We build loading cells for machine tools, and our customers want one small arm that loads, handles and polishes parts in coolant spray.
We need a six-axis industrial robot arm to run from our existing control cabinet.

1. Volume: 400 a year.
2. Payload: 7 kg, held continuously with the arm stretched level. Its centre may lie 80 mm in front of the tool face and 50 mm beside the tool's axis.
3. Reach: 920 mm from the base axis to the wrist centre.
4. Travel, at least: base ±150°; shoulder 85° back and 120° forward from upright; elbow −105° to +140° from stretched; wrist ±180°, ±120° and ±300°.
5. Speed: at least 280°/s on the first three axes and 400°/s on the wrist axes.
6. Repeatability: ±0.03 mm.
7. The wrist, and 150 mm of forearm behind the wrist centre, must enter a 160 mm square machine opening.
8. Mass: at most 60 kg, lifted on one hook.
9. Mounting: floor, ceiling or wall.
10. Environment: IP67, 0 to 45 °C.
11. No cable or hose outside the arm. The user needs eight signal wires and two 4 mm air lines at the forearm.
12. Supply to the cabinet: 220 V single phase, 2.2 kW.
13. Tool face: ISO 9409-1-50-7-M6.
14. Stand: four M12 screws on a 184 mm square, and two 8 mm pins 104 mm in front of its centre, 66 mm to each side.
15. Cost: at most €6,500 an arm in parts and labour, and €80,000 in one-off tooling for the whole arm. We are a machine builder; fitters assemble by hand in small batches, without special assembly machines.

# The design

**What the stretched arm asks**

I start with the lengths. J2 sits 28 mm in front of J1 and 392 mm above the floor. The upper arm is 450 mm, J4 runs 40 mm above J3, and the wrist centre is 440 mm along it. Stretched, that gives 28 + 450 + √(440² + 40²) = 919.8 mm. The tool face is 88 mm beyond the wrist centre.

The worst steady load is the level arm. The payload alone puts 7 × 9.81 × 1.058 m = 73 N m on J2. With the links I estimate 178 N m at J2 and 71 at J3; the 50 mm beside the tool's axis adds less than 1 N m to each. At J5 the load lies √(168² + 50²) = 175 mm off the axis, which is 12 N m, or about 13.5 with the wrist. J4 sees the same when the wrist is bent square. J6 only carries the side offset: 7 × 9.81 × 0.05 = 3.4 N m.

J2 decides the shoulder. I would like a strain wave gear everywhere, because it has no backlash. But a size 32 unit, already 147 mm across, is rated at 118 N m, and the hub is only 160 mm across. So J2 gets a cycloidal unit, 133 mm across and rated at 245 N m. A 750 W motor gives 2.39 × 107.66 × 0.8 = 206 N m through it, and I rate the axis at 200. The other five axes keep strain wave units.

J3 has a 400 W motor: 1.27 × 80 × 28/26 × 0.7 = 76.6 N m, which I rate at 76, against 71. J4 has 150 W and gives 18 N m, J5 150 W and about 17, J6 100 W and 8.5. On the floor J1 only has to accelerate. Load and links come to about 15 kg m² by my estimate, so its 304 N m peak gives 20 rad/s², and 280°/s takes about a quarter of a second.

**Getting the drives inside**

J2's motor can sit on its own axis. Reducer, adapter and motor take 62 + 10 + 122 = 194 mm, which fits across the shoulder and saves a belt. The motor goes in through the near support bearing: its corners measure 104 mm and the arm's spigot is bored 107.

J1 can't be done that way, because a motor under the reducer would block the only path for the cables. Its motor stands upright in a box behind the drum and drives a hollow reducer by a belt at 115 mm centres.

At J3 an in-line drive would be 49 + 106 = 155 mm long, in a fork 114 mm wide inside. The motor therefore moves 200 mm down the upper arm, which also brings its weight toward J2. The J4 motor lies above its axis, under the elbow's top cover. J5 is settled by the machine opening. The reducer's output face lies 26 mm off the middle of the 63 mm wrist barrel, so with a motor in line the width would be at least 31.5 + 26 + 30.5 + 102 = 190 mm. The motor therefore lies across the forearm, 135 mm behind the wrist, with a belt under the far cover. J6's motor sits inside the wrist body and drives the reducer in front of it directly.

J2, J3 and J5 are held on both sides: the reducer's own bearing on the far side, a thin ball bearing on the near side. When J1 pulls with 304 N m, the two J2 bearings, 134 mm apart, carry about 2.3 kN each; the ball bearing is rated at 10 kN. The ring that turns under the load is pressed on and the other floats, so the castings' tolerances don't preload the axis. To let the fitter slide the upper arm and the elbow into place sideways, the near cheek of the turret and the near prong of the upper arm are separate castings, each on two dowels.

**Castings, and what they cost**

The links are closed boxes with rooms for motors. Milled from solid, the long cavity of the upper arm can't be reached. Dies cost tens of thousands of euros each, and there are fourteen castings, so two or three dies would use up the tooling money. Sand-cast A356 with cores needs only patterns, and I machine only where something seats or is screwed on. That asks for draft, 2 mm of stock on machined faces and even walls: 9 mm in the base, 7 in the upper arm, 5.5 in elbow and forearm. At J2's 600 N m peak, the upper arm's front and rear walls alone, 7 mm thick, about 110 wide and 82 apart, carry 600,000 / (82 × 110 × 7) ≈ 10 MPa, against some 50 that sand-cast A356 stands in fatigue. Stiffness and casting set the wall, not strength.

The upper arm is bowed to the rear. Its front edge passes only 17.5 mm in front of the line from J2 to J3, so the forearm can fold further in.

Plates are laser-cut sheet, and round pieces are turned. The tool flange and the J5 journal are C45 steel, and the journal's bearing seat is finished to Ra 0.4 because a seal lip runs on it. Motors, reducers, bearings, seals and belts are bought.

The outputs hold by friction. J2's nine M8 screws on a 66 mm circle give 9 × 20 kN × 0.15 × 0.033 m = 890 N m against 600. J3's eight M6 on 38 mm give 8 × 12 kN × 0.15 × 0.019 m = 274 against 178, and two spring pins back them up. At the foot, J2's 600 N m over 184 mm is 1.6 kN on each of two M12 screws. The arm's inertia adds to that, but such screws are tightened to tens of kilonewtons.

**Coolant out, cables in**

Every joint has lip seals, and where they run on aluminium there is a hard steel sleeve. Sheet plates lie on NBR gaskets, and the turret's lid on an O-ring. The cast covers are less stiff, so they use soft sponge, squeezed from 1.5 to 1 mm, and stand on metal at each screw.

Jacketed cables would not take the twist at J1 and J4 in so short an arm. I use loose, greased, fine-stranded cores in braided sleeves. Fourteen lines rise through a 30 mm tube in J1. Thirteen go on in a loop round the J2 motor, nine wind in the elbow's barrel, and seven pass a 16 mm tube in J4, where they fill 31% of the bore. They are fixed at both ends of each moving stretch. J4 twists them by 200° either way within 0.24 m; how long they last has to be tested before release.

**Building and servicing it**

The order runs from base to wrist: J1 drive, turret, upper arm with its reducer, shoulder bracket, J2 motor, elbow, arm bracket, J3 motor, forearm, J4 motor, wrist, J5 motor, tool flange, covers. The harness is drawn in link by link. Belts are tightened by sliding the motor plates in slots, and at J4 with graded shims. The J1 belt is reached only from below, with the arm off its stand. Fitters need hand tools and a bench press, but no special machine.

**Check against the brief**

The model doesn't yet have two changes called for below: stronger stops at J1, J2 and J3, and the stronger J1 drive for a wall.

- 400 a year: the processes suit it; shop capacity is not checked.
- Payload: the torques are met on floor and ceiling by the sums above. Whether the J2 and J3 motors stay cool enough in the closed arm when they hold this for long is to be tested. The margins are thin: 178 of 200 N m at J2, 71 of 76 at J3, with weights and losses estimated. To hold still, J3's motor needs only 71 / (80 × 28/26) = 0.82 of its 1.27 N m; steady lifting must be measured, and may call for a higher belt ratio.
- Reach: met at 919.8 mm, 920 to the nearest millimetre.
- Travel: met, with ±170°, −100° to +135°, −120° to +156°, ±200°, ±135° and ±360°. J4 and J6 have only software limits. The other stops take a slow overrun, not the arm at full speed, and at J1, J2 and J3 that is a miss. Before release, those three must be made strong enough to catch the loaded arm at full speed, about ½ × 15 × 6.6² = 330 J at J1, or it can break through and hit someone. That may use up some of the spare travel. How far each buffer must give, and what the stop and the casting behind it then bear, has to be worked out: even spread over all 20° that J1 has to spare, 330 J means 330 / 0.35 = 940 N m on average, or 8 kN at the stop's 114 mm.
- Speed: met. The 280°/s asked for turns the J2 motor at 280 / 6 × 107.66 = 5,020 of 6,000 rpm, and the others run slower. The motors allow 380, 320, 390, 490, 565 and 815°/s. J1 can hold its top speed for less than a second, and its reducer's maker must first agree to 5,070 rpm, as 4,800 is usual for size 32.
- Repeatability: to be tested.
- Opening: met. Over the belt cover's bulge the forearm is 64 + 74 = 138 mm wide, and 113 high.
- Mass: met at 53 kg. An M10 thread in the back of the upper arm takes an eye bolt, good for 230 kg by DIN 580; how the arm hangs is to be tested.
- Mounting: floor and ceiling met. Wall missed in part: J1 then carries the arm's weight, and must stay within just under 40° of plumb when stretched. Before release for a wall, J1 needs a hollow reducer rated above 118 / sin 40° = 184 N m, and a higher ratio or a stronger motor, as today's gives only 2.39 × 80 × 0.7 = 134; base, mass and cost will grow, and whether that arm stays within 60 kg must be checked.
- IP67 and 0 to 45 °C: to be tested.
- No outside cables, eight wires, two air lines: met. The harness is a wearing part with no plugs between the links from base to forearm, so changing it is a long job.
- Supply: 220 V motors are chosen. Their ratings add up to 2.3 kW, so 2.2 kW holds only if they don't all work fully at once; to be tested on a real cycle, and if the arm draws more, its program must be slowed. Whether the existing cabinet's drives suit these motors and encoders is still to be asked of the buyer.
- Tool face and stand: met, with seven M6 threads and a 6 mm pin hole on a 50 mm circle, four 13.5 mm holes on the 184 mm square, and 8 mm pin holes 104 mm in front and 66 to each side.
- Cost: not costed; parts, patterns and fitting hours must be priced before release. Sand patterns, laser-cut plates, catalogue drives and a single cycloidal unit serve it.

design.py (build123d, millimetres) builds the pieces and their assembly, and ends with product, the parts list, where each made piece names the folder of its shop programs. Its other words: bodies: what moves as one, the first standing still; joins: how the copies of a body hold; joints: a tree, each at 0 in the pose drawn; couples: gears, screws, belts and cables; cables: drawn only; order: each copy with the way it comes from, and how far; show: about six seconds of the product at work; stands: false if it is held, hung or bolted down; mounted: what a wall, door or bench holds; in_place: wound, tied or threaded where it sits; yearly: how many are made in a year; spec: the ratings, loads, sizes and flows of such a product; drives: what moves each axis; tools: tool points with their payload; tolerances: datums, sizes and fits that matter, by piece. Part 1 of 5:

FILE: design.py
"""Six-axis industrial robot arm: 7 kg payload, 920 mm reach. It is sold as 53 kg; the pieces drawn here, without harness and paint, weigh 50.6 kg.

Each link has a frame of its own. Base and turret: z up from the floor. Upper arm: origin on J2, z toward J3.
Elbow: origin on J3, x along the forearm. Forearm: the same, moved up onto J4. Wrist: origin on J5, x along J6.
"Near" is the -y side, where the harness runs; "far" is the +y side.
"""
import math
from bisect import bisect
from functools import cache
from itertools import accumulate
from typing import NamedTuple

from build123d import *


X, Y, Z = Vector(1, 0, 0), Vector(0, 1, 0), Vector(0, 0, 1)
UP = (Align.CENTER, Align.CENTER, Align.MIN)
DOWN = (Align.CENTER, Align.CENTER, Align.MAX)
FLIP = Rot(180, 0, 0)

# ---------------------------------------------------------------- axes and pose
J2_X, J2_Z = 28, 392  # J2 from J1 and from the floor
ARM_L = 450  # J2 to J3
J4_Z = 40  # J3 up to the J4 line
J5_X = 440  # J3 to the wrist centre, along J4
FLANGE_X = 88  # wrist centre to the tool face
J2_POSE, J3_POSE = -21.5, 119.7  # J2 from upright, J3 from stretched; forward is positive

BASE = TURRET = Location()
ARM = Pos(J2_X, 0, J2_Z) * Rot(0, J2_POSE, 0)
ELBOW = ARM * Pos(0, 0, ARM_L) * Rot(0, J3_POSE - 90, 0)
FOREARM = ELBOW * Pos(0, 0, J4_Z)
WRIST = FOREARM * Pos(J5_X, 0, 0)

# ---------------------------------------------------------------- fastenings and seats
PITCH = {3: 0.5, 4: 0.7, 5: 0.8, 6: 1, 8: 1.25, 10: 1.5}
CLEAR = {3: 3.4, 4: 4.5, 5: 5.5, 6: 6.6, 8: 9, 10: 11}
HEAD = {3: 5.5, 4: 7, 5: 8.5, 6: 10, 8: 13, 10: 16}  # ISO 4762
KEY = {3: 2.5, 4: 3, 5: 4, 6: 5, 8: 6, 10: 8}
WASHER = {4: (4.3, 9, 0.8), 5: (5.3, 10, 1), 6: (6.4, 12, 1.6), 8: (8.4, 16, 1.6)}  # ISO 7089: bore, outside, thickness
POINT = 140  # drill point
LEAD = 0.5  # lead-in chamfer of seats and spigots
FIT = 0.02  # a spigot is this much under its seat, and this much tight in a bearing's pressed ring
PIN_GRIP = 0.03  # a stop pin's hole is reamed this much under it
FLOAT, BEARING_LIP = 0.5, 2  # a support bearing's outer ring floats this far before the lip of its seat, which stands in by this
SEAL_GRIP = 0.2  # a seal's rubber rim is this much over its bore
SLEEVE_WALL, SLEEVE_GRIP = 0.3, 0.08  # the hard steel sleeve that a seal's lip runs on, and how much its land is over its bore
O_SQUEEZE, O_ROOM = 0.25, 1.4  # of an O-ring's cord: what is squeezed, and its groove's width
GASKET, GASKET_FREE = 0.4, 0.5  # NBR sheet under the plates, squeezed and free
SPONGE, SPONGE_FREE, REST_RIM = 1, 1.5, 1  # self-adhesive closed-cell sheet under the cast covers, which stand on a metal rest round each screw
SEAM = 1  # gap where a cover's cast end meets a step
SEAL_LEAD = 1.5  # length of the 30 degree lead-in of a seal land
SEAL_NOSE = SEAL_LEAD * math.tan(math.radians(30))
STOCK = 2  # on the machined faces of castings
EDGE_BREAK = 0.3  # milled off the cut edges of the large castings, which are drawn sharp
FAR_OFF = 700  # beyond every piece


def facing(at, way):
    """The plane through a point whose normal is way; its x lies along the link's x where it can."""
    way = Vector(way).normalized()
    side = Y if abs(way.X) > 0.7 else X
    return Plane(Vector(at), side - way * side.dot(way), way)


def circle_of(at, way, pcd, count, start=0):
    turns = [math.radians(start + 360 * k / count) for k in range(count)]
    return [facing(at, way).from_local_coords((pcd / 2 * math.cos(t), pcd / 2 * math.sin(t))) for t in turns]


def spots_on(plane, points):
    return [plane.from_local_coords(p) for p in points]


def both_sides(points):
    return [(side * u, v) for u, v in points for side in ((1, -1) if u else (1,))]


class Bolts(NamedTuple):
    """A set of screws. The spots lie on the face of the tapped piece, way points to the heads, grip is what they clamp."""
    m: int
    length: float
    grip: float
    way: Vector
    spots: list
    kind: str = "ISO4762"
    washer: float = 0

    @property
    def thread(self):
        return self.length - self.grip - self.washer + 2 * PITCH[self.m]

    @property
    def drilled(self):
        return self.thread + 2 * PITCH[self.m]

    def seen_from(self, place):
        plane = Plane(place)
        return self._replace(way=plane.to_local_coords(plane.origin + self.way), spots=[plane.to_local_coords(Vector(p)) for p in self.spots])


class Bore(NamedTuple):
    """A stepped bore. It opens at the point toward way; steps are (diameter, depth), widest first."""
    at: tuple
    way: Vector
    steps: list
    lead: float = LEAD


class Motor(NamedTuple):
    """An AC servo with brake and absolute encoder. The flange face is z = 0, the shaft points up."""
    frame: float
    corner: float
    flange: float
    square: float  # to the end of the square part
    round_d: float
    stator: float  # to the end of the stator
    brake: float  # to the end of the brake
    cap_d: float
    length: float
    pilot: float
    pcd: float
    shaft: float
    shaft_l: float
    key: float  # key width; 0: a flat
    flat: float = 0  # its length, where a D bore slides over it


class Reducer(NamedTuple):
    """A closed unit: a strain wave gear of its size, or a cycloidal one. The output face is z = 0, the input points down."""
    size: int
    out_d: float
    out_t: float
    body_d: float
    flange_d: float
    flange_top: float
    flange_bottom: float
    rear_d: float
    length: float
    in_d: float
    in_end: float
    bore: float
    wall: float = 2  # of the housing, at the input
    discs: float = 0  # diameter of a cycloidal gear


class Belt(NamedTuple):
    pitch: float
    width: float
    driver: int
    driven: int
    centres: float


class Stop(NamedTuple):
    """A hardened pin in one link runs in a curved groove of the next, and meets a buffer at the angles first and last."""
    radius: float
    pin: float
    length: float
    sunk: float  # of the pin, in its hole
    depth: float  # of the groove
    buffer: float  # length of each
    first: float
    last: float

    @property
    def hole(self):
        return self.pin - PIN_GRIP


class Pins(NamedTuple):
    """Two spring pins, half in a reducer's output and half in the link that it drives: they keep the link from slipping under its screws."""
    d: float
    length: float
    pcd: float
    turn: float

    def places(self, output=Location()):
        return [output * Pos(p) for p in circle_of((0, 0, 0), Z, self.pcd, 2, self.turn)]


class Coupler(NamedTuple):
    """A keyed, latching pair of wire-to-wire connectors. It lies on z = 0 along x, with a screw ear toward y."""
    length: float
    width: float
    height: float

    @property
    def ear(self):
        return Vector(0, self.width / 2 + 3.5, 0)


class Saddle(NamedTuple):
    """A sheet bridge that squeezes the harness in its foam wrap; the sizes are its window's."""
    width: float
    height: float

    @property
    def holes(self):
        return self.width + 16

    @property
    def length(self):
        return self.holes + 10


# ---------------------------------------------------------------- drives
MOTOR_750 = Motor(80, 104, 8, 44, 72, 76, 100, 54, 122, 70, 90, 19, 35, 6)
MOTOR_400 = Motor(60, 80, 6.5, 52, 50, 66, 88, 40, 106, 50, 70, 14, 30, 5)
MOTOR_150 = Motor(40, 54, 5, 58, 36, 68, 86, 30, 102, 30, 46, 8, 25, 0)
MOTOR_ROUND = Motor(40, 40, 0, 0, 40, 54, 72, 34, 88, 22, 30, 8, 17, 0, flat=13)
J1_UNIT = Reducer(32, 97, 16, 115, 147, 14, 25, 115, 57.5, 54, 64.5, 36)
J2_UNIT = Reducer(25, 94, 20, 113, 133, 18, 38, 113, 62, 30, 66, 0, wall=7, discs=88)
J3_UNIT = Reducer(25, 64, 17, 86, 107, 33, 43, 70, 49, 14, 62, 0)
J4_UNIT = Reducer(20, 62, 13, 74, 95, 11, 19, 74, 44.5, 25, 63, 21)
J5_UNIT = Reducer(20, 44, 8, 56, 70, 14, 27, 56, 30.5, 8, 43.5, 0)  # the flat series: its size 20 is 70 across
J6_UNIT = Reducer(17, 38, 12, 62, 62, 3, 24.5, 38, 26.5, 14, 27.5, 0, wall=4)  # and its size 17 is 62
SET_SCREW = (4, 6)
UNIT_PROUD = 3  # an output stands this far out of its housing
RATIO = {"J1": 80, "J2": 107.66, "J3": 80, "J4": 50, "J5": 50, "J6": 50}
J1_BELT, J3_BELT = Belt(5, 12, 40, 40, 115), Belt(5, 9, 26, 28, 200)
J4_BELT, J5_BELT = Belt(3, 9, 26, 36, 34.2), Belt(3, 6, 40, 40, 135)
HTD = {5: dict(under=0.57, back=1.17, depth=2.2, groove=3.2, flank=6, tip=0.48), 3: dict(under=0.38, back=0.8, depth=1.25, groove=2.1, flank=15, tip=0.3)}
J1_SEAL, J2_FAR_SEAL, J2_NEAR_SEAL = (160, 180, 10), (133, 143, 5), (126, 138, 4)  # shaft, bore, width; slim seals, made to order
J3_FAR_SEAL, J3_NEAR_SEAL, J4_SEAL, J5_SEAL = (107, 115, 4), (68, 80, 4), (84, 100, 7), (56, 64, 3)
J5_NEAR_SEAL, J6_SEAL = (30, 39, 4), (38, 46, 3)
J2_INPUT_SEAL, J6_INPUT_SEAL = (30, 47, 7), (14, 22, 3)  # they keep the grease from the motors
ACCESS_CAP = (60, 6)  # bore, depth
J2_BEARING, J3_BEARING, J5_BEARING = (120, 136, 8), (60, 78, 10), (30, 37, 4)
J2_O_RING, J3_O_RING, J5_O_RING = (110, 2, -44), (101, 1, -J3_UNIT.flange_bottom), (54.5, 1, -10.5)  # bore, cord, z of the groove on the reducer
J6_O_RING = (46, 1.5, -J6_UNIT.flange_bottom)
J2_O_RINGS, J6_O_RINGS = ((40, 2, 0), (80, 2, 0)), ((10, 1, 0), (30, 1, 0))  # in the output's face, inside and outside of its screws
J3_PINS, J5_PINS = Pins(6, 16, 52, 22.5), Pins(4, 10, 36, 0)
J2_HOLE = 32  # through the carrier, for the input gear and the grease

# ---------------------------------------------------------------- base
FOOT, FOOT_R, FOOT_T, FOOT_PAD, FOOT_RELIEF, FOOT_WAIST = 228, 32, 22, 56, 2.5, 10
FOOT_HOLES, FOOT_HOLE, FOOT_SPOT, FOOT_SEAT = 184, 13.5, 26, 18  # for M12
FOOT_DOWELS, FOOT_DOWEL = [(104, -66), (104, 66)], 8  # H7
DRUM_R, DRUM_H, BASE_DRAFT, BASE_WALL, BASE_CEILING = 100, 191, 2, 9, 178
BASE_SLOPE = math.tan(math.radians(BASE_DRAFT))
BOX_X, BOX_Y, BOX_TOP, BOX_R = -174, 76.5, 189, 12
SOLE_Z, SOLE_T, SOLE_FLANGE = 12, 3, 26  # seat of the bottom plate
SOLE, SOLE_OPENING, SOLE_RECESS = (99, -171, 74), (86, -159, 63), (100, -195, 78)  # radius, rear end, half width
SIDE_Y, SIDE_T, SIDE_LOW, SIDE_HIGH, SIDE_HALF = -110, 4, 5, 144, 55.5
SIDE = facing((0, SIDE_Y, 0), (0, -1, BASE_SLOPE))
SIDE_WINDOW = (74, 98, 77)  # width, height, middle
SIDE_HOLES, SIDE_HOLE = [(44.5, 123), (-47.5, 28)], 3  # over the gasket
SIDE_BLEND = 4
PLUG_X, PLUG_Z, PLUG_PITCH, PLUG_M = 17, 73, 33, 20
PLUGS = [(PLUG_X, PLUG_Z + k * PLUG_PITCH) for k in (-1, 0, 1)]
REAR = Plane((BOX_X - 3, 0, 0), -Y, Vector(-1, 0, BASE_SLOPE))
REAR_PLATE, REAR_WINDOW, REAR_T = (118, 118, 85), (92, 92, 85), 4
SOCKET, SOCKET_Z, SOCKET_FLANGE, SOCKET_CUT = (93, 43, 29), 66, (113, 5.5), (82, 35)  # heavy-duty connector, size 16 B
SOCKET_MODULES = [(2, 4), (2, 6), (3, 8), (3, 9)]  # columns and rows of poles
AIR_INLETS = [(-37, 102), (-37, 119)]
J1_SEAT = 204
J1_OUT = J1_SEAT + J1_UNIT.flange_bottom
J1_MOTOR_X, J1_MOTOR_Z, J1_PLATE_T, J1_BELT_Z = -J1_BELT.centres, 135, 6, 160.5
J1_LEDGE = J1_MOTOR_Z + J1_PLATE_T
J1_PLATE_HALF, J1_PLATE_REAR, J1_STRIP = 56, -156, (30, 52)  # a strip on the far side carries the tongue
J1_TONGUE_Y, J1_TONGUE_HALF, J1_TONGUE_LOW = 12, 35, 88  # it faces the side window
STOP_X, STOP_D, STOP_H, STOP_BUSH = -114, 24, 17, 16
BOARD, BOARD_AT, STANDOFF_H = (36, 88, 1.6), (-15, 77), 8
BOARD_HOLES = [(x, y) for x in (-13.5, 13.5) for y in (-39.5, 39.5)]
BOARD_PLUG, BOARD_CELL, CELL_HOLES, STANDOFF_D = (10, 16), (-7, 0), [(-6, -23.25), (6, 23.25)], 4.2
SADDLE, ARM_SADDLE_SIZE, SADDLE_B, SADDLE_T = Saddle(30, 11), Saddle(22, 11), 12, 1.5  # for fourteen lines and for nine
WRAP_T, WRAP_B, WRAP_MORE = 3, 14, 0.5  # foam all round the lines, wider than the saddle: their two rows squeeze it by a third
CLIP_B, CLIP_WALL, CLIP_LEGS, CLIP_HOLE = 12, 2.3, 1.6, 5.3  # rubber-lined P-clips

J1_BORE = Bore((0, 0, J1_SEAT), Z, [(J1_UNIT.rear_d, J1_SEAT - BASE_CEILING)])
J1_FLANGE_BOLTS = Bolts(5, 20, 11, Z, circle_of((0, 0, J1_SEAT), Z, 132, 12, 15))
J1_PLATE_BOLTS = Bolts(6, 16, J1_PLATE_T, -Z, [Vector(x, y, J1_LEDGE) for x in (-140, -88) for y in (-48, 48)])
J1_MOTOR_BOLTS = Bolts(6, 14, MOTOR_750.flange, -Z, circle_of((J1_MOTOR_X, 0, J1_MOTOR_Z), Z, MOTOR_750.pcd, 4, 45))
J1_PULLEY_BOLTS = Bolts(4, 20, 11, -Z, circle_of((0, 0, J1_OUT - J1_UNIT.in_end), Z, 45, 6))
BASE_SADDLE = facing((0, J1_TONGUE_Y, 100), -Y)
BASE_SADDLE_BOLTS = Bolts(4, 8, SADDLE_T, -Y, spots_on(BASE_SADDLE, both_sides([(SADDLE.holes / 2, 0)])))
SOLE_BOLTS = Bolts(4, 10, SOLE_T + GASKET, -Z, [*circle_of((0, 0, SOLE_Z), Z, 185, 9, 0)[:4], *circle_of((0, 0, SOLE_Z), Z, 185, 9, 0)[6:],
                                                *[Vector(x, y, SOLE_Z) for x in (-112, -163) for y in (-68.5, 68.5)], Vector(-165.5, 0, SOLE_Z)], "ISO7380")
SIDE_BOLTS = Bolts(4, 10, SIDE_T + GASKET, SIDE.z_dir, spots_on(SIDE, both_sides([(48, 15), (46, 75.5), (44, 136)])), "ISO10642")
REAR_BOLTS = Bolts(4, 10, REAR_T + GASKET, REAR.z_dir, spots_on(REAR, both_sides([(52.5, 32.5), (52.5, 98), (52.5, 137.5), (0, 32.5), (0, 137.5)])), "ISO7380")
SOCKET_AT = Plane(REAR.from_local_coords((0, SOCKET_Z, GASKET + REAR_T)), REAR.x_dir, REAR.z_dir)
SOCKET_BOLTS = Bolts(4, 10, SOCKET_FLANGE[1] + GASKET, REAR.z_dir, spots_on(SOCKET_AT, both_sides([(51.5, -16), (51.5, 16)])))  # 103 x 32
BOARD_SEAT = Plane(SIDE.from_local_coords((*BOARD_AT, GASKET - STANDOFF_H)), -X, -SIDE.z_dir)
BOARD_BOLTS = Bolts(3, 6, BOARD[2], BOARD_SEAT.z_dir, spots_on(BOARD_SEAT, BOARD_HOLES))
EARTH_BOLT = Bolts(4, 6, 0.8, -Y, [Vector(-28, J1_TONGUE_Y, 117)])
STOP_BOLT = Bolts(10, 30, STOP_H, Z, [Vector(STOP_X, 0, DRUM_H)])

# ---------------------------------------------------------------- turret and shoulder
SKIRT_LOW, SKIRT_TOP, SHOULDER_R, CHEEK_Y, BRACKET_Y, SLOT_Z, CAP_Y = 192, 240, 80, 57, -75, 281, 100.5
SIDE_DRAFT = math.tan(math.radians(1))  # both ways from y = 0
SCOOP = [(100.5, 221), (85, 228), (73.8, SKIRT_TOP)]
SKIRT_BREAK = 0.2  # cast on the skirt's top edge under the far cheek, where no cutter reaches
LUG, LUG_W = [(95, 196), (124, 198), (124, 207), (95, 223)], 10
LUG_ROOT = [(10, 97), (4, 109)]  # its blend into the skirt: half width, and how far out it reaches there
# z, rear x, front x; near crown: y, radius, centre x; far crown y; corner radius near and far
SHOULDER_ROWS = [(240, -73.5, 73.5, 99.7, 99.7, 0, 99.7, 4, 4), (256, -70, 69.5, 99.7, 100, 0, 99.7, 4, 4), (273, -68, 68.5, 100.5, 104, 0, 99.7, 5, 4),
                 (290, -66.5, 69, 104, 118, 1, 99.7, 7, 5), (305, -65, 71, 111, 150, 3, 99.7, 10, 6), (320, -63, 75.5, 118.5, 215, 7, 101.5, 13, 7),
                 (335, -60.5, 85, 122.5, 310, 13, 104, 15, 8), (350, -57.5, 96.2, 123.5, 400, 20, 105.5, 16, 9), (364, -54.5, 102.9, 123.3, 440, 25, 106, 16, 9),
                 (378, -52.6, 106.8, 123.1, 450, 27.5, 106, 16, 9), (J2_Z, J2_X - SHOULDER_R, J2_X + SHOULDER_R, 123, 450, J2_X, 106, 16, 9)]
COVER_WALL = 4
TURRET_FLOOR, TURRET_CEILING, LID_OPENING, LID, LID_X, LID_T = 239, 273, 84, (122, 98), -3, 4
LID_O_RING = (88, 2, 0)  # in the lid's underside
J2_BUFFER = (12, 36, 10)  # on the lid's rear end
J2_LIP, J2_LIP_R = (10, 105, 12), 3  # the forward buffer: it makes the front edge of the slot, flush with the lid
J2_LIP_AT = Vector(LID_X + (LID[0] + J2_LIP[0] + SEAM) / 2, (LID[1] - J2_LIP[1]) / 2, SLOT_Z + LID_T - J2_LIP[2])
PASSAGE = (38, 26, 260)  # harness window: width, height, middle
J2_OUT, CAP_D, CAP_T = 80, 112, 3
J1_TUBE_D, J1_TUBE_BORE, J1_TUBE_LOW, J1_TUBE_SEAT, J1_TUBE_FLANGE = 34, 30, 144, 46, 62
CAP_SEAT = facing((J2_X, CAP_Y, J2_Z), Y)
GREASE_PLUG, DRAIN_PLUG = (14, 1.5, 10, 7), (8, 1, 8, 4)  # DIN 906: thread, pitch, length, key
GREASE_AT = Vector(J2_X, J2_OUT + LEAD + GREASE_PLUG[2], J2_Z)  # grease goes in on the axis, under the cap, and through the J2 reducer
DRAINS_AT, DRAIN_SPOT, DRAIN_L = circle_of((J2_X, 99, J2_Z), Y, 128, 2, 90), 12, 30  # behind its seal, the upper hole vents and the lower one drains
SHOULDER_SADDLE = facing((0, BRACKET_Y, 310), -Y)
HUB_Y, SEAL_LAND = 56, 6  # half width of hub and barrel; a near spigot's seal land, which the bearing follows


def support_bore(at, seal, bearing, outside):
    """In a near bracket, from its inner face: the seal, the seat of the bearing's outer ring, and a lip."""
    return Bore(at, Y, [(seal[1], seal[2]), (bearing[1], HUB_Y + SEAL_LAND + bearing[2] + FLOAT - CHEEK_Y), (bearing[1] - 2 * BEARING_LIP, -outside - CHEEK_Y)])


SKIRT_BORE = Bore((0, 0, SKIRT_LOW), -Z, [(J1_SEAL[1], 10.5), (164, 30), (120, 35), (J1_UNIT.out_d, J1_OUT - SKIRT_LOW), (J1_TUBE_SEAT, TURRET_FLOOR - SKIRT_LOW)])
CHEEK_BORE = Bore((J2_X, CHEEK_Y, J2_Z), -Y, [(J2_FAR_SEAL[1], 5), (136, 13), (116, 20.5), (J2_UNIT.out_d, J2_OUT - CHEEK_Y)])
CAP_BORE = Bore((J2_X, CAP_Y, J2_Z), Y, [(84, CAP_Y - J2_OUT - 9)])
SHOULDER_BORE = support_bore((J2_X, -CHEEK_Y, J2_Z), J2_NEAR_SEAL, J2_BEARING, BRACKET_Y)
J1_OUT_BOLTS = Bolts(5, 20, TURRET_FLOOR - J1_OUT, Z, circle_of((0, 0, J1_OUT), Z, 72, 12, 15))
J1_TUBE_BOLTS = Bolts(3, 8, 3, Z, circle_of((0, 0, TURRET_FLOOR), Z, 54, 3, 90))
J2_OUT_BOLTS = Bolts(8, 25, 9, Y, circle_of((J2_X, J2_OUT, J2_Z), Y, 66, 9), washer=WASHER[8][2])
LID_BOLTS = Bolts(4, 12, LID_T, Z, [Vector(x, y, SLOT_Z) for x in (-51, 51) for y in (-24, 24)], "ISO10642")
CAP_BOLTS = Bolts(4, 10, CAP_T + GASKET, Y, circle_of((J2_X, CAP_Y, J2_Z), Y, 99, 6), "ISO7380")
SHOULDER_BOLTS = Bolts(8, 25, 9, -Y, [Vector(x, -CHEEK_Y, z) for x in (-42, 42) for z in (253, 271)])
SHOULDER_DOWELS = [Vector(x, -CHEEK_Y, 262) for x in (-57, 57)]
DOWEL_D, DOWEL_L, DOWEL_DEPTH, DOWEL_SLOT = 6, 16, 10, 1.5
SHOULDER_NOTCHES = [(57, 248, 0), (63, 310, 0), (J2_X + 74.5, J2_Z, 0), (J2_X, J2_Z + 74.5, 90), (J2_X - 74.5, J2_Z, 180), (-56, 310, 180), (-57, 248, 180)]  # x, z, the way it opens
NOTCH_W = {3: 7, 4: 9, 8: 20}  # of the pockets for screw heads
SHOULDER_COVER_BOLTS = Bolts(4, 12, 5, -Y, [Vector(x, BRACKET_Y, z) for x, z, _ in SHOULDER_NOTCHES])
SHOULDER_SADDLE_BOLTS = Bolts(4, 8, SADDLE_T, -Y, spots_on(SHOULDER_SADDLE, both_sides([(SADDLE.holes / 2, 0)])))
TURRET_EARTH_BOLT = EARTH_BOLT._replace(spots=[Vector(-43, BRACKET_Y, 330)])

# ---------------------------------------------------------------- upper arm
PRONG_R, ARM_WALL, ARM_EDGE = 66, 7, 6
ARM_FRONT = [(43, 78), (32, 112), (22, 167), (17.5, 220), (19, 266), (32, 330), (49, 385)]  # x, z
ARM_REAR = [(-71, 385), (-73, 330), (-72.5, 266), (-71, 200), (-71, 130), (-74.5, 70)]
ARM_TANGENTS = (42, -14, 173, 174)  # where the front leaves the hub and meets the prong, and the rear likewise
ARM_WIDTH = [(-90, 62), (20, 61.5), (85, 55.4), (125, 54.5), (175, 57), (220, 63), (266, 72), (300, 80.5), (335, 88), (375, 93), (420, 94), (470, 93), (530, 90)]  # z, half width
ARM_FAR_MORE = [0, 0, 0, 1.5, 3.5, 5, 5, 5, 5, 5, 4, 3, 3]  # the belt's side is wider by this
ARM_CROWN, ARM_CROWN_Y = (1.75, 3.2), 100  # how far hub and arm narrow at that y
NOTCH_FULL = 372  # the fork is at its full width from here up
NOTCH_REAR = [(-90, 270, 2.2, 330), (-50, 293, 2.6, 350)]  # its floor is steeper behind the J3 motor, clear of the elbow's cover at the rear stop
NOTCH_ROWS = [*NOTCH_REAR, (-22, 303, 2.5, NOTCH_FULL), (3, 304, 1.9, NOTCH_FULL), (75, 291, 1.85, NOTCH_FULL)]  # the fork's floor: x, lowest z, fullness, z of the full width; it falls away to both sides for the elbow
SPLIT_Y, SPLIT_Z, ARM_COVER_Y, ARM_COVER_Z = -44, 176, -85, 356
ARM_WINDOW = (72, 92, -27, 253)  # width, height, middle
J3_BELT_TURN = 8
J3_MOTOR = Vector(-J3_BELT.centres * math.sin(math.radians(J3_BELT_TURN)), 48, ARM_L - J3_BELT.centres * math.cos(math.radians(J3_BELT_TURN)))
J3_PLATE, J3_PLATE_T, J3_FLOOR, J3_BELT_Y = (60, 92, 6), 5, 63, 69.5
J3_POCKET, J3_WINDOW, J3_LEDGE = (62, 96, 8), (62, 66, 8), 10  # the J3 motor comes out on the belt's side, with its plate and its plugs
BELT_FACE = Plane((0, 86, ARM_L), X, Vector(0, 1, -0.097))  # seat of the belt cover
BELT_COVER_R, BELT_COVER_L, BELT_RIM, BELT_STEP = (62, 36), 202, 10.5, 45
BELT_TOP, BELT_FLANGE, BELT_WALL = Plane((0, 0, 11), Vector(1, 0, 0.032), Vector(-0.032, 0, 1)), 5.5, 4.5  # of the cover, over its seat
HATCH, HATCH_AT, HATCH_SCREWS = (114, 76, 9), Location((J3_BELT.centres + 1, 0), -J3_BELT_TURN), (51.5, 32.5)  # its flange widens over the motor's pocket
J2_SEAT = J2_OUT - J2_UNIT.flange_bottom
J2_ADAPTER_D, J2_ADAPTER_T, J2_ADAPTER_SPIGOT, J2_ADAPTER_NOSE = 112, 10, 60, 6
ADAPTER_O_RING = (57.7, 1.5, J2_ADAPTER_T + J2_ADAPTER_NOSE / 2)
J2_MOTOR_Y = J2_OUT - J2_UNIT.length - J2_ADAPTER_T
J3_OUT = CHEEK_Y - J3_UNIT.flange_bottom
ARM_BOSS_Y = -76  # top of the bearing boss in the near prong
ARM_SADDLE = facing((-10, -74, 388), -Y)
HUB_BRACKET, HUB_BRACKET_T, HUB_TAB = (61.5, 42), 2, (22, 38.5)  # on the spigot's end: outer radius and span; width of its tab, and the radius that it reaches in to
TIE, TIE_HEAD, TIE_ROOM, TIE_PITCH = (4.8, 1.3), (8, 7.9, 5.6), (13, 15), 9  # two cable ties hold the harness on the tab: strap, head, the room that they close round
J3_PIN_TURN = 40  # the stop pin lies clear of the cover's screws
J3_STOP = Stop(51, 12, 28, 19, 9, 4, J3_PIN_TURN - 120.5, J3_PIN_TURN + 159)  # short buffers hold the elbow before it meets the fork
J3_STOP_AT = circle_of((0, -CHEEK_Y, ARM_L), -Y, 2 * J3_STOP.radius, 1, 90 + J3_PIN_TURN)[0]
EYE_AT, EYE_SEAT, EYE_BOSS = Vector(-69.5, 0, 125), 26, (22, 28)  # for a DIN 580 eye bolt: with J2 at 90 and J3 folded, the robot hangs upright

HUB_BORE = Bore((0, HUB_Y, 0), Y, [(J2_UNIT.flange_d + 1, HUB_Y - J2_SEAT), (J2_UNIT.rear_d, 30)])
HUB_NEAR_BORE = Bore((0, -HUB_Y - SEAL_LAND - J2_BEARING[2], 0), -Y, [(MOTOR_750.corner + 3, 23)])  # the J2 motor comes out through here
PRONG_BORE = Bore((0, CHEEK_Y, ARM_L), -Y, [(J3_UNIT.rear_d, J3_FLOOR - CHEEK_Y)])
BRACKET_BORE = support_bore((0, -CHEEK_Y, ARM_L), J3_NEAR_SEAL, J3_BEARING, ARM_BOSS_Y)
J2_FLANGE_BOLTS = Bolts(5, 30, J2_UNIT.flange_bottom - J2_UNIT.flange_top, Y, circle_of((0, J2_SEAT, 0), Y, 123, 16, 11.25))
J2_ADAPTER_BOLTS = Bolts(5, 20, J2_ADAPTER_T, -Y, circle_of((0, J2_OUT - J2_UNIT.length, 0), Y, 100, 4))
J2_MOTOR_BOLTS = Bolts(6, 16, MOTOR_750.flange, -Y, circle_of((0, J2_MOTOR_Y, 0), Y, MOTOR_750.pcd, 4, 45))
J2_END_BOLT = Bolts(6, 16, 4, Y, [Vector(0, J2_MOTOR_Y + MOTOR_750.shaft_l, 0)])
J3_FLANGE_BOLTS = Bolts(5, 16, J3_FLOOR - CHEEK_Y, Y, circle_of((0, CHEEK_Y, ARM_L), Y, 94, 12, 15 + J3_BELT_TURN))
J3_MOTOR_BOLTS = Bolts(5, 12, MOTOR_400.flange, -Y, circle_of(J3_MOTOR, Y, MOTOR_400.pcd, 4, 45))
J3_PLATE_BOLTS = Bolts(5, 16, J3_PLATE_T, Y, [J3_MOTOR + Vector(x, 0, z) for x in (-24, 16) for z in (-38.5, 38.5)], washer=WASHER[5][2])  # beside the belt
HUB_BRACKET_BOLTS = Bolts(3, 8, HUB_BRACKET_T, -Y, [circle_of(HUB_NEAR_BORE.at, -Y, (J2_BEARING[0] + HUB_NEAR_BORE.steps[0][0]) / 2, 1, turn)[0] for turn in (255, 285)])
EYE_BOLT = Bolts(10, 17, 0, -X, [EYE_AT])
ARM_HIGH_NOTCHES, ARM_LOW_NOTCHES = [(12, 309, 0), (-60, 286, 180)], [(7, 192, 0), (-58, 192, 180)]
ARM_HIGH_BOLTS = Bolts(8, 25, 15, -Y, [Vector(x, SPLIT_Y, z) for x, z, _ in ARM_HIGH_NOTCHES])
ARM_LOW_BOLTS = Bolts(8, 25, 11, -Y, [Vector(x, SPLIT_Y, z) for x, z, _ in ARM_LOW_NOTCHES])
ARM_DOWELS = [Vector(-26, SPLIT_Y, 192), Vector(-12, SPLIT_Y, 307)]
ARM_COVER_NOTCHES = [(34, 364, 0), (48, 408, 0), (56.5, 462, 10), (0, 508, 90), (-56.5, 462, 170), (-61.5, 408, 180), (-63.5, 364, 180)]
ARM_COVER_RIM = 13.5
ARM_COVER_BOLTS = Bolts(3, 10, 3.5, -Y, [Vector(x, ARM_COVER_Y, z) for x, z, _ in ARM_COVER_NOTCHES])
BELT_LINE = Plane(BELT_FACE.origin, BELT_FACE.from_local_coords((-math.sin(math.radians(J3_BELT_TURN)), math.cos(math.radians(J3_BELT_TURN)))) - BELT_FACE.origin, BELT_FACE.z_dir)  # x runs from J3 to its motor
BELT_PLAN = Plane((0, 0, ARM_L), Vector(BELT_LINE.x_dir.X, 0, BELT_LINE.x_dir.Z), Y)  # the same, square to the belt's shafts
BELT_NOTCHES = [(-59, 0, 180), (0, 59, 90), (0, -59, 270), (78, 33, 90), (78, -33, 270), (150, -33, 270),
                *[(*tuple((HATCH_AT * Pos(u * HATCH_SCREWS[0], v * HATCH_SCREWS[1])).position)[:2], turn - J3_BELT_TURN) for u, v, turn in ((-1, 1, 135), (1, 1, 45), (1, -1, 315))]]
BELT_COVER_BOLTS = Bolts(3, 10, 4.5, BELT_LINE.z_dir, spots_on(BELT_LINE, [(u, v) for u, v, _ in BELT_NOTCHES]))
ARM_SADDLE_BOLTS = Bolts(4, 8, SADDLE_T, -Y, spots_on(ARM_SADDLE, both_sides([(ARM_SADDLE_SIZE.holes / 2, 0)])))

# ---------------------------------------------------------------- elbow
# x, half width, bottom, top, fullness (2 is an ellipse)
ELBOW_ROWS = [(8, 55, -42, 93, 3.2), (26, 55, -39, 96.5, 3.2), (52, 55, -31, 100.5, 3.2), (88, 55.2, -20.5, 103, 3), (125, 55.6, -17.5, 102, 2.6), (155, 56.3, -16.8, 98.8, 2.2), (175, 56.6, -16.6, 96.6, 2)]
BARREL_R, ELBOW_WALL, NOSE_R, NOSE_X = 63.5, 5.5, 56, 191.5
BARREL_NEAR_WALL = J3_STOP.depth + 4  # the stop's groove lies in it
HOOD = Plane((0, 0, 68), Vector(1, 0, 0.196), Vector(-0.196, 0, 1))  # seat of the top cover
HOOD_OPENING = [(-35, 0), (-30, 20), (-8, 35), (35, 36.5), (85, 34.3), (112, 26.7), (135, 17), (143, 0)]
HOOD_NOTCHES = [(35, 44, 90), (35, -44, 270), (110, 35, 90), (110, -35, 270), (-44, 0, 180)]
HOOD_PAD = (47, 26, 104)  # x, diameter, top
HOOD_NOSE = (80, 73.5, 47.5)  # middle and half axes of the ellipse that blunts the cover's thin front edge
J4_SEAT = 170
J4_OUT = J4_SEAT + J4_UNIT.flange_bottom
J4_MOTOR = Vector(118, 0, J4_Z + J4_BELT.centres)
J4_UPRIGHT = (20.5, 20, 4)  # half width, height over the motor's axis, corner radius
J4_BELT_X, J4_LEDGE, J4_POST, J4_FOOT_HALF = 131, 47.5, 11, 31
J4_ANGLE, J4_BRACKET_T = 50, 5  # the bracket is cut from aluminium angle, which takes the motor's heat to the housing
J4_FOOT_X = J4_MOTOR.X + J4_BRACKET_T - J4_ANGLE
J4_SHIM, J4_SHIM_W, J4_SHIM_X = 1, 11, (66, 102)  # shims of 0.4 to 1.6, in steps of 0.1, set the belt's tension; they slide in from behind
J4_HUB = (38, 7.5)  # of the driven pulley, and its one flange
ELBOW_CLIP = (12, 13)  # bundle, and its distance from the screw
J4_FOOT_Z = J4_LEDGE + J4_SHIM

ELBOW_FAR_BORE = Bore((0, HUB_Y, 0), Y, [(J3_FAR_SEAL[1], 5), (109, 10), (88, HUB_Y - J3_OUT - 2.5), (J3_UNIT.out_d, HUB_Y - J3_OUT)])
ELBOW_NEAR_BORE = Bore((0, -HUB_Y - SEAL_LAND - J3_BEARING[2], 0), -Y, [(52, SEAL_LAND + J3_BEARING[2] + BARREL_NEAR_WALL)])
NOSE_BORE = Bore((NOSE_X, 0, J4_Z), X, [(J4_SEAL[1], 7.5), (96, NOSE_X - J4_SEAT), (J4_UNIT.rear_d, 34.5)])
J3_OUT_BOLTS = Bolts(6, 20, 9, -Y, circle_of((0, J3_OUT, 0), Y, 38, 8), washer=WASHER[6][2])
J4_FLANGE_BOLTS = Bolts(3, 16, 8, X, circle_of((J4_SEAT, 0, J4_Z), X, 84, 12, 15))
J4_MOTOR_BOLTS = Bolts(3, 10, MOTOR_150.flange, -X, circle_of(J4_MOTOR, X, MOTOR_150.pcd, 4, 45))
J4_BRACKET_BOLTS = Bolts(5, 14, J4_SHIM + J4_BRACKET_T, Z, [Vector(x, y, J4_LEDGE) for x in (78, 91) for y in (-25.5, 25.5)])
ELBOW_CLIP_BOLT = Bolts(5, 8, CLIP_LEGS, Z, [Vector(-16, -19, 38)])  # far back in the barrel, so that the stretch that J4 twists is long
HOOD_BOLTS = Bolts(3, 10, 4, HOOD.z_dir, spots_on(HOOD, [(u, v) for u, v, _ in HOOD_NOTCHES]))

# ---------------------------------------------------------------- forearm
FOREARM_X = NOSE_X + 1
FOREARM_ROWS = [(FOREARM_X, 56, -56, 56, 2), (215, 57.5, -56.2, 56.2, 2.3), (265, 61.5, -56.5, 56.5, 3.2), (325, 64, -55.5, 55.5, 3.9),
                (380, 63, -51, 51, 4.6), (425, 60.5, -44.6, 44.6, 5.4), (J5_X, 60, -43.5, 43.5, 5.5)]
FOREARM_WALL, FORK_Y, FORK_X, FORK_R, PANEL_Y, PANEL_X, PANEL_WALL = 5.5, 33, 338, 20, 46, 265, 3.5
PRONG_POCKET = (370, 41, 8, 36)  # from x, clear of J5 by, depth, half height
FOREARM_FLOOR, FLOOR_PAD, ACCESS_D, ACCESS_T = 200, 54, 56, 9
PAD_TOP, LIFT_PAD, USER_PAD = 59, (222, 22), (263, 24, 54)  # x and diameter; x, length and width
USER_Y, AIR_Y, USER_M, AIR_M = -16, (2, 17), 12, 10  # both fine threads of 1 mm
J5_FLOOR, J5_SHELF, J5_BELT_Y, J5_PLATE, J5_PLATE_T = 40, 12, 65.5, (46, 68, 6), 5
J5_POCKET = (J5_PLATE[0] + 5, J5_PLATE[1] + 2, 6)
J5_MOTOR = Vector(J5_X - J5_BELT.centres, 44, 0)
J5_OUT = J5_FLOOR - J5_UNIT.flange_top
FAR_WINDOW, NEAR_WINDOW = (45, 45, 5), (56, 66, 10)
J4_TUBE_D, J4_TUBE_BORE, J4_TUBE_END, J4_TUBE_NOSE, J4_TUBE_SEAT, J4_TUBE_FLANGE = 19.5, 16, 124.5, 240, 24, 38
J5_CASE, J5_DOME = (22, 71), (J5_UNIT.flange_d / 2 + 0.75, 57.5)  # the far cover's rooms for the belt and the reducer: radius, y
JOURNAL_Y, JOURNAL_PILOT, JOURNAL_FLANGE, JOURNAL_O_RING = -43, 40, 56, (38.5, 1, -5)
J5_STOP = Stop(28, 8, 18, -JOURNAL_Y - FORK_Y, 7, 12, 40, 320)  # 140 degrees each way
J5_STOP_AT = Vector(J5_X - J5_STOP.radius, -FORK_Y, 0)
FORK_CLIP = (7, 12)
POWER_COUPLER, SIGNAL_COUPLER, COUPLER_EAR = Coupler(33, 18, 9.6), Coupler(25, 13, 7), 2  # the J6 motor's leads are plugged under the near cover
COUPLERS_AT = {POWER_COUPLER: Plane((349, -PANEL_Y, -21), -X, -Y), SIGNAL_COUPLER: Plane((353, -PANEL_Y, -3), X, -Y)}

FOREARM_BORE = Bore((FOREARM_X - 8.5, 0, 0), -X, [(76, 2.5), (J4_UNIT.out_d, J4_OUT - FOREARM_X + 8.5), (J4_TUBE_SEAT, FOREARM_FLOOR - FOREARM_X + 8.5)])
FORK_BORES = {side: Bore((J5_X, side * PANEL_Y, 0), Y * side, [(flange + 1, PANEL_Y - floor), (pilot, PANEL_Y - FORK_Y)])
              for side, flange, floor, pilot in ((1, J5_UNIT.flange_d, J5_FLOOR, J5_UNIT.body_d), (-1, JOURNAL_FLANGE, -JOURNAL_Y, JOURNAL_PILOT))}
J4_OUT_BOLTS = Bolts(4, 20, FOREARM_FLOOR - J4_OUT, X, circle_of((J4_OUT, 0, 0), X, 46, 8, 22.5))
J4_TUBE_BOLTS = J1_TUBE_BOLTS._replace(way=X, spots=circle_of((FOREARM_FLOOR, 0, 0), X, 31, 2))
J5_FLANGE_BOLTS = Bolts(3, 20, J5_UNIT.flange_bottom - J5_UNIT.flange_top, Y, circle_of((J5_X, J5_FLOOR, 0), Y, 64, 12, 15))
JOURNAL_BOLTS = Bolts(3, 12, 3, -Y, circle_of((J5_X, JOURNAL_Y, 0), Y, 48, 4, 45), "ISO10642")
J5_MOTOR_BOLTS = Bolts(3, 10, MOTOR_150.flange, -Y, circle_of(J5_MOTOR, Y, MOTOR_150.pcd, 4, 45))
J5_PLATE_BOLTS = Bolts(4, 16, J5_PLATE_T, Y, [J5_MOTOR + Vector(x, 0, z) for x in (-12, 12) for z in (-28.5, 28.5)], washer=WASHER[4][2])
FORK_CLIP_BOLT = ELBOW_CLIP_BOLT._replace(way=-Y, spots=[Vector(390, -PANEL_Y, -24)])
COUPLER_BOLTS = Bolts(3, 8, COUPLER_EAR, -Y, [seat.from_local_coords(size.ear) for size, seat in COUPLERS_AT.items()])
PANEL_NOTCHES = {side: [*[(x, way * z, 180 - 90 * way) for x, z in [(274, 43.5), *pairs] for way in (1, -1)], *tip]
                 for side, pairs, tip in ((-1, [(385, 42.5)], [(477, 0, 0)]), (1, [(350, 45), (415, 39)], []))}
PANEL_BOSS, PANEL_LAND = 15, 5.5  # round the screws, and at the rear edge
PANEL_BOLTS = {side: Bolts(3, 10, 4, Y * side, [Vector(x, side * PANEL_Y, z) for x, z, _ in PANEL_NOTCHES[side]]) for side in (1, -1)}

# ---------------------------------------------------------------- wrist
WRIST_R, WRIST_Y, NECK_D, NECK_BLEND = 40, 31.5, 62.5, 4  # the painted housing of the J6 reducer carries the neck on to the flange
TAIL = [(29, 34), (28.5, 48), (26, 51), (0, 53.5)]  # radius, and distance behind J5; it covers the J6 encoder
TAIL_ROOM, MARK_PAD = (42, 47.5), (46, 10)  # diameter and end; end and width of the boss for J5's zero mark
LEAD_WAY, LEAD_TURN = (7, 22, -42, -6), 35  # two channels beside the J6 motor take its leads to the journal: width, radius, from and to; their angle off the near side
J6_OUT, J6_HOLE, JOURNAL_BORE = 75, 7, 22
J6_ADAPTER_T, J6_ADAPTER_RIM, J6_ADAPTER_SPIGOT, NECK_O_RING = 8, 3, 46, (43.7, 1.5, 2.5)  # its rim is clamped between the casting and the reducer
J6_HEADS = (6.2, 3.5)  # the reducer's screws lie in notches of its front edge: width, depth
J6_MOTOR_X = J6_OUT - J6_UNIT.flange_bottom - J6_ADAPTER_T
NECK_X = J6_OUT - J6_UNIT.flange_bottom - J6_ADAPTER_RIM
FLANGE_D, FLANGE_BACK, FLANGE_RECESS, FLANGE_PCD = 63, 72.5, (31.5, 6), 50  # ISO 9409-1-50-7-M6
FLANGE_M, FLANGE_DEPTH = 6, 8

NECK_BORE = Bore((NECK_X, 0, 0), X, [(J6_ADAPTER_SPIGOT, NECK_X - J6_MOTOR_X + LEAD), (TAIL_ROOM[0], NECK_X + TAIL_ROOM[1])])
WRIST_FAR_BORE = Bore((0, WRIST_Y, 0), Y, [(J5_SEAL[1], 3.5), (J5_UNIT.out_d, WRIST_Y - J5_OUT)])
WRIST_NEAR_BORE = Bore((0, -WRIST_Y, 0), -Y, [(J5_NEAR_SEAL[1], J5_NEAR_SEAL[2]), (J5_BEARING[1] - FIT, 8.5), (34, 22)])
J5_OUT_BOLTS = Bolts(3, 8, 3, -Y, [p for turn in (45, 75, 105, 135) for p in circle_of((0, J5_OUT, 0), Y, 30, 2, turn)])  # over and under the J6 motor
J6_FLANGE_BOLTS = Bolts(3, 30, J6_OUT - UNIT_PROUD - J6_HEADS[1] - NECK_X, X, circle_of((NECK_X, 0, 0), X, 56, 10, 18))
J6_MOTOR_BOLTS = Bolts(3, 8, 2.8, X, circle_of((J6_MOTOR_X, 0, 0), X, MOTOR_ROUND.pcd, 4, 45))
J6_END_BOLT = Bolts(3, 8, 2, X, [Vector(J6_MOTOR_X + MOTOR_ROUND.shaft_l, 0, 0)])
J6_OUT_BOLTS = Bolts(3, 8, 3.5, X, circle_of((J6_OUT, 0, 0), X, 24, 6))

# ---------------------------------------------------------------- zero marks: a notch on each side of every joint's seam
ZERO_MARKS = {
    "base": [((0, DRUM_R - 1, DRUM_H), Z, 4, 5)],
    "turret": [((0, DRUM_R - 1, SKIRT_LOW), -Z, 4, 5), ((J2_X + SHOULDER_R - 1, CHEEK_Y, J2_Z), -Y, 4, 5)],
    "upper arm": [((SHOULDER_R - 2, HUB_Y, 0), Y, 4, 5), ((0.5 - BARREL_R, CHEEK_Y, ARM_L), -Y, 4, 5)],
    "elbow": [((1 - BARREL_R, HUB_Y, 0), Y, 4, 5), ((NOSE_X, NOSE_R - 1, J4_Z), X, 4, 5)],
    "forearm": [((FOREARM_X, NOSE_R - 1, 0), -X, 4, 5), ((J5_X + FOREARM_ROWS[-1][3], -FORK_Y - 1, 0), X, 4, 3)],
    "wrist": [((MARK_PAD[0] - 3, -WRIST_Y, 0), -Y, 4, 1.5)],
    "neck": [((-J6_UNIT.flange_d / 2 - 0.5, 0, -UNIT_PROUD), Z, 3, 5)],
    "flange": [((-FLANGE_D / 2, 0, 0), Z, 3, 8)]}

# ---------------------------------------------------------------- where the drives sit in their links
J1_UNIT_AT = facing((0, 0, J1_OUT), Z).location
J1_MOTOR_AT = Plane((J1_MOTOR_X, 0, J1_MOTOR_Z), X, Z).location
J2_UNIT_AT = facing((0, J2_OUT, 0), Y).location
J2_MOTOR_AT = Plane((0, J2_MOTOR_Y, 0), X, Y).location
J2_STATOR_AT = Plane((0, J2_MOTOR_Y, 0), -X, Y).location  # its sockets look to the rear, where the harness's loop never comes
J3_UNIT_AT = facing((0, J3_OUT, ARM_L), -Y).location
J3_MOTOR_AT = Plane(J3_MOTOR, -Z, Y).location

J4_DRIVEN_AT = facing((J4_BELT_X, 0, J4_Z), X).location
J4_UNIT_AT = facing((J4_OUT, 0, J4_Z), X).location
J4_MOTOR_AT = Plane(J4_MOTOR, -Y, X).location
J5_UNIT_AT = facing((J5_X, J5_OUT, 0), -Y).location
J5_MOTOR_AT = Plane(J5_MOTOR, Z, Y).location
J6_UNIT_AT = facing((J6_OUT, 0, 0), X).location
J6_MOTOR_AT = Plane((J6_MOTOR_X, 0, 0), -Y, X).location
JOURNAL_AT = facing((J5_X, JOURNAL_Y, 0), -Y).location
J4_TUBE_AT = facing((FOREARM_FLOOR, 0, 0), X).location
FLANGE_AT = facing((FLANGE_X, 0, 0), X).location
J2_OUTPUT_AT = facing((J2_X, J2_OUT, J2_Z), Y).location  # the outputs, in the links that they are screwed to
J3_OUTPUT_AT = facing((0, J3_OUT, 0), -Y).location
J4_OUTPUT_AT = facing((J4_OUT, 0, 0), X).location
J5_OUTPUT_AT = facing((0, J5_OUT, 0), -Y).location


# ================================================================ features that the pieces share
def block(x=(-FAR_OFF, FAR_OFF), y=(-FAR_OFF, FAR_OFF), z=(-FAR_OFF, FAR_OFF)):
    (x0, x1), (y0, y1), (z0, z1) = sorted(x), sorted(y), sorted(z)
    return Solid.make_box(x1 - x0, y1 - y0, z1 - z0, Plane((x0, y0, z0)))


def rod(d, at, way, length):
    return Solid.make_cylinder(d / 2, length, facing(at, way))


def turned(profile, plane=Plane.XY):
    """A solid of revolution about the plane's normal, from (radius, height) corners."""
    corners = [plane.from_local_coords((r, 0, z)) for k, (r, z) in enumerate(profile) if (r, z) != profile[k - 1]]
    return Solid.revolve(Face(Wire.make_polygon(corners)), 360, Axis(plane.origin, plane.z_dir))


def prism(shape, plane, low, high):
    """A flat shape, laid on the plane and drawn out between two heights."""
    return Solid.extrude(plane.offset(low) * shape, plane.z_dir * (high - low))


def panel(width, height, radius, u=0, v=0):
    with BuildSketch() as shape:
        with Locations((u, v)):
            RectangleRounded(width, height, radius)
    return shape.face()


def above(plane, height=0):
    return Solid.make_box(2 * FAR_OFF, 2 * FAR_OFF, FAR_OFF, Plane(plane.from_local_coords((-FAR_OFF, -FAR_OFF, height)), plane.x_dir, plane.z_dir))


def one(shape):
    return max(shape.solids(), key=lambda s: s.volume)


def cut(*tools):
    add(list(tools), mode=Mode.SUBTRACT)


def tapped(*sets):
    """Tapped holes: the thread at its major diameter, then the tap drill and its point."""
    tools = []
    for b in sets:
        core = (b.m - PITCH[b.m]) / 2
        tip = b.drilled + core / math.tan(math.radians(POINT / 2))
        tools += [turned([(0, 0.1), (b.m / 2, 0.1), (b.m / 2, -b.thread), (core, -b.thread), (core, -b.drilled), (0, -tip)], facing(p, b.way)) for p in b.spots]
    return tools


def tapped_through(bolts, wall):
    return [rod(bolts.m, p, -bolts.way, wall) for p in bolts.spots]


def passing(*sets, sunk=0, d=0):
    """Clearance holes, with counterbores that rise by sunk over the heads' seats."""
    tools = []
    for b in sets:
        r, wide = CLEAR[b.m] / 2, (d or math.ceil(HEAD[b.m] + 0.5)) / 2
        top = [(wide, b.grip), (wide, b.grip + sunk), (0, b.grip + sunk)] if sunk else [(0, b.grip)]
        tools += [turned([(0, -0.1), (r, -0.1), (r, b.grip), *top], facing(p, b.way)) for p in b.spots]
    return tools


def notch_shape(u, v, turn, width, length=24):
    with BuildSketch() as shape:
        with Locations(Location((u, v), turn) * Pos(length / 2, 0)):
            SlotCenterToCenter(length, width)
    return shape.face()


def notches(plane, rows, seat, bolts):
    """Pockets for screw heads that open toward the edge of a cover."""
    return [prism(notch_shape(*row, NOTCH_W[bolts.m]), plane, seat + bolts.grip, seat + 70) for row in rows]


def bored(*bores):
    tools = []
    for b in bores:
        profile, top = [(0, 0.1), (b.steps[0][0] / 2 + b.lead, 0.1)], 0
        for d, depth in b.steps:
            profile += [(d / 2 + b.lead, -top), (d / 2, -top - b.lead), (d / 2, -depth)]
            top = depth
        tools.append(turned([*profile, (0, -top)], facing(b.at, b.way)))
    return tools


def dowel_holes(spots, way, d=DOWEL_D, depth=DOWEL_DEPTH):
    """Reamed holes, drilled a little deeper."""
    core = d / 2 - 0.1
    floor = depth + 1
    return [turned([(0, 0), (d / 2, 0), (d / 2, -depth), (core, -depth), (core, -floor), (0, -floor - core / math.tan(math.radians(POINT / 2)))], facing(p, way)) for p in spots]


def pin_ways(pins, output, low, high):
    """The drilled holes of two spring pins, between two heights over a reducer's output."""
    return [p * rod(pins.d, (0, 0, low), Z, high - low) for p in pins.places(output)]


def zero_marks(link):
    return [rod(d, at, -way, depth) for at, way, d, depth in ZERO_MARKS[link]]


def stop_beyond(stop):
    """The angle by which a stop's groove runs on behind each end of the pin's travel."""
    return math.degrees((stop.buffer - 0.5) / stop.radius)


def stop_groove(stop):
    with BuildSketch() as shape:
        SlotArc(Edge.make_circle(stop.radius, start_angle=stop.first - stop_beyond(stop), end_angle=stop.last + stop_beyond(stop)), stop.pin + 1)
    return shape.face()


def rests(rows, bolts):
    """Where a cast cover stands on metal: round each screw, and out to its edge."""
    return [notch_shape(*row, CLEAR[bolts.m] + 2 * REST_RIM) for row in rows]


def gasket_room(plane, rows, bolts):
    """What is milled off a cover's seat between its rests."""
    return prism(panel(2 * FAR_OFF, 2 * FAR_OFF, 1).cut(*rests(rows, bolts)), plane, 0, SPONGE)


def o_ring_groove(bore, cord, z, in_face=0):
    """The groove of an O-ring: round a pilot at the height z, or in a face there that looks down (1) or up (-1)."""
    r, deep, wide = bore / 2, (1 - O_SQUEEZE) * cord * in_face, O_ROOM * cord
    return turned([(r, z), (r + wide, z), (r + wide, z + deep), (r, z + deep)] if in_face else [(r, z - wide / 2), (r + cord, z - wide / 2), (r + cord, z + wide / 2), (r, z + wide / 2)])


def dowel_slot(first, second):
    """A bracket's second dowel lies in a slot that points at the first."""
    with BuildSketch() as shape:
        with Locations((second.X, second.Z)):
            SlotCenterToCenter(DOWEL_SLOT, DOWEL_D + FIT, math.degrees(math.atan2(first.Z - second.Z, first.X - second.X)))
    return shape.face()


def hole_and_slot(spots):
    return [*dowel_holes(spots[:1], Y), prism(dowel_slot(*spots), NEAR, -spots[1].Y, DOWEL_DEPTH - spots[1].Y)]


def land_d(seal):
    """The land under a seal's wear sleeve."""
    return seal[0] - 2 * SLEEVE_WALL + SLEEVE_GRIP


def spigot(at, way, seal, bearing, stock=0):
    """A seal land, a shoulder for the inner ring and a bearing seat."""
    land, seat, end = land_d(seal) / 2, (bearing[0] + FIT) / 2, SEAL_LAND + bearing[2]
    if stock:
        return turned([(0, -3), (land + stock + 0.4, -3), (land + stock, SEAL_LAND + stock), (seat + stock + 0.2, SEAL_LAND + stock), (seat + stock, end + stock), (0, end + stock)], facing(at, way))
    return turned([(0, -3), (land, -3), (land, SEAL_LAND - SEAL_LEAD), (land - SEAL_NOSE, SEAL_LAND), (seat, SEAL_LAND), (seat, end - LEAD), (seat - LEAD, end), (0, end)], facing(at, way))


# ================================================================ sculpted skins
def eased(rows, count):
    """Rows at even steps, on curves that pass through the given ones and never overshoot them."""
    rates = [[(v - u) / (b[0] - a[0]) for u, v in zip(a, b)] for a, b in zip(rows, rows[1:])]
    slopes = [rates[0], *([2 * p * q / (p + q) if p * q > 0 else 0 for p, q in zip(a, b)] for a, b in zip(rates, rates[1:])), rates[-1]]
    out = []
    for i in range(count):
        x = rows[0][0] + (rows[-1][0] - rows[0][0]) * i / (count - 1)
        k = min(bisect([r[0] for r in rows], x) - 1, len(rows) - 2)
        h = rows[k + 1][0] - rows[k][0]
        t = (x - rows[k][0]) / h
        out.append([(1 + 2 * t) * (1 - t) ** 2 * a + t * (1 - t) ** 2 * h * p + t * t * (3 - 2 * t) * b + t * t * (t - 1) * h * q for a, b, p, q in zip(rows[k], rows[k + 1], slopes[k], slopes[k + 1])])
    return out


def oval(x, half, low, high, n):
    """A full oval across x, in quarters; it leans in from the parting at y = 0 for draft. The first two lie above its middle."""
    mid, tall, lean = (low + high) / 2, (high - low) / 2, half * SIDE_DRAFT
    turns = [k * math.pi / 400 for k in range(201)]
    fine = [Vector(0, half * math.sin(t) ** (2 / n), (tall - lean * math.sin(t) ** (2 / n)) * max(math.cos(t), 0) ** (2 / n) * (k < 200)) for k, t in enumerate(turns)]
    run = [0, *accumulate((b - a).length for a, b in zip(fine, fine[1:]))]
    spots = [(bisect(run, s := run[-1] * k / 7) - 1, s) for k in range(1, 7)]
    points = [fine[0], *(fine[i] + (fine[i + 1] - fine[i]) * ((s - run[i]) / (run[i + 1] - run[i])) for i, s in spots), fine[-1]]
    quarters = []
    for sy, sz, order in ((-1, 1, -1), (1, 1, 1), (1, -1, -1), (-1, -1, 1)):
        ways = [Vector(0, sy, -sz * SIDE_DRAFT).normalized() * (order * run[-1] / 7), Vector(0, 0, -sz) * (order * run[-1] / 7)]
        quarters.append(Edge.make_spline([Vector(x, sy * p.Y, mid + sz * p.Z) for p in points][::order], ways[::order], parameters=list(range(8)), scale=False))
    return quarters


def closed(sections, end, half, axis):
    """A loft through the sections whose one end is rounded off by turning half of its outline about the axis."""
    tube = Solid.make_loft([Wire(s) for s in sections])
    lid = Face(Wire(sections[end])).center()
    faces = [f for f in tube.faces() if not (f.geom_type == GeomType.PLANE and (f.center() - lid).length < 0.1)]
    solid = Solid(Shell([*faces, *[Face.revolve(e, 180, axis) for e in half]]))
    return solid.fix() if solid.volume > 0 else Solid(solid.wrapped.Reversed())


def ovals(rows, wall):
    return [oval(x, half - wall, low + wall, high - wall, n) for x, half, low, high, n in eased(rows, 12)]


def shoulder_section(z, rear, front, near, radius, centre, far, near_corner, far_corner, wall):
    """The turret's outline at one height: drafted flanks, a crown on each side, round corners. The front half comes first."""
    halves = []
    for way, x in ((1, front - wall), (-1, rear + wall)):
        quarters = []
        for side, y, corner in ((-1, near, near_corner), (1, far, far_corner)):
            r, big, cy = max(corner - wall, 2), radius - wall, y - radius
            normal = Vector(way, SIDE_DRAFT).normalized()
            along, start = Vector(-way * SIDE_DRAFT, 1).normalized(), Vector(x, 0) - normal * r - Vector(centre, cy)
            hub = Vector(x, 0) - normal * r + along * (math.sqrt(start.dot(along) ** 2 - start.length ** 2 + (big - r) ** 2) - start.dot(along))
            out = (hub - Vector(centre, cy)).normalized()
            a, b, c = hub + normal * r, hub + out * r, Vector(centre, cy + big)
            flat = [Vector(x, 0), a, hub + (normal + out).normalized() * r, b, Vector(centre, cy) + (out + Y).normalized() * big, c]
            p = [Vector(q.X, side * q.Y, z) for q in flat]
            quarters += [Edge.make_line(p[0], p[1]), Edge.make_three_point_arc(*p[1:4]), Edge.make_three_point_arc(*p[3:6])]
        halves += quarters
    return halves


@cache
def shoulder_skin(wall=0):
    sections = [shoulder_section(*row, wall) for row in SHOULDER_ROWS]
    return closed(sections, -1, sections[-1][:6], Axis((J2_X, 0, J2_Z), -Y))


@cache
def elbow_skin(wall=0):
    sections = ovals(ELBOW_ROWS, wall)
    x, _, low, high, _ = ELBOW_ROWS[0]
    return closed(sections, 0, sections[0][:2], Axis((x, 0, (low + high) / 2), -Y))
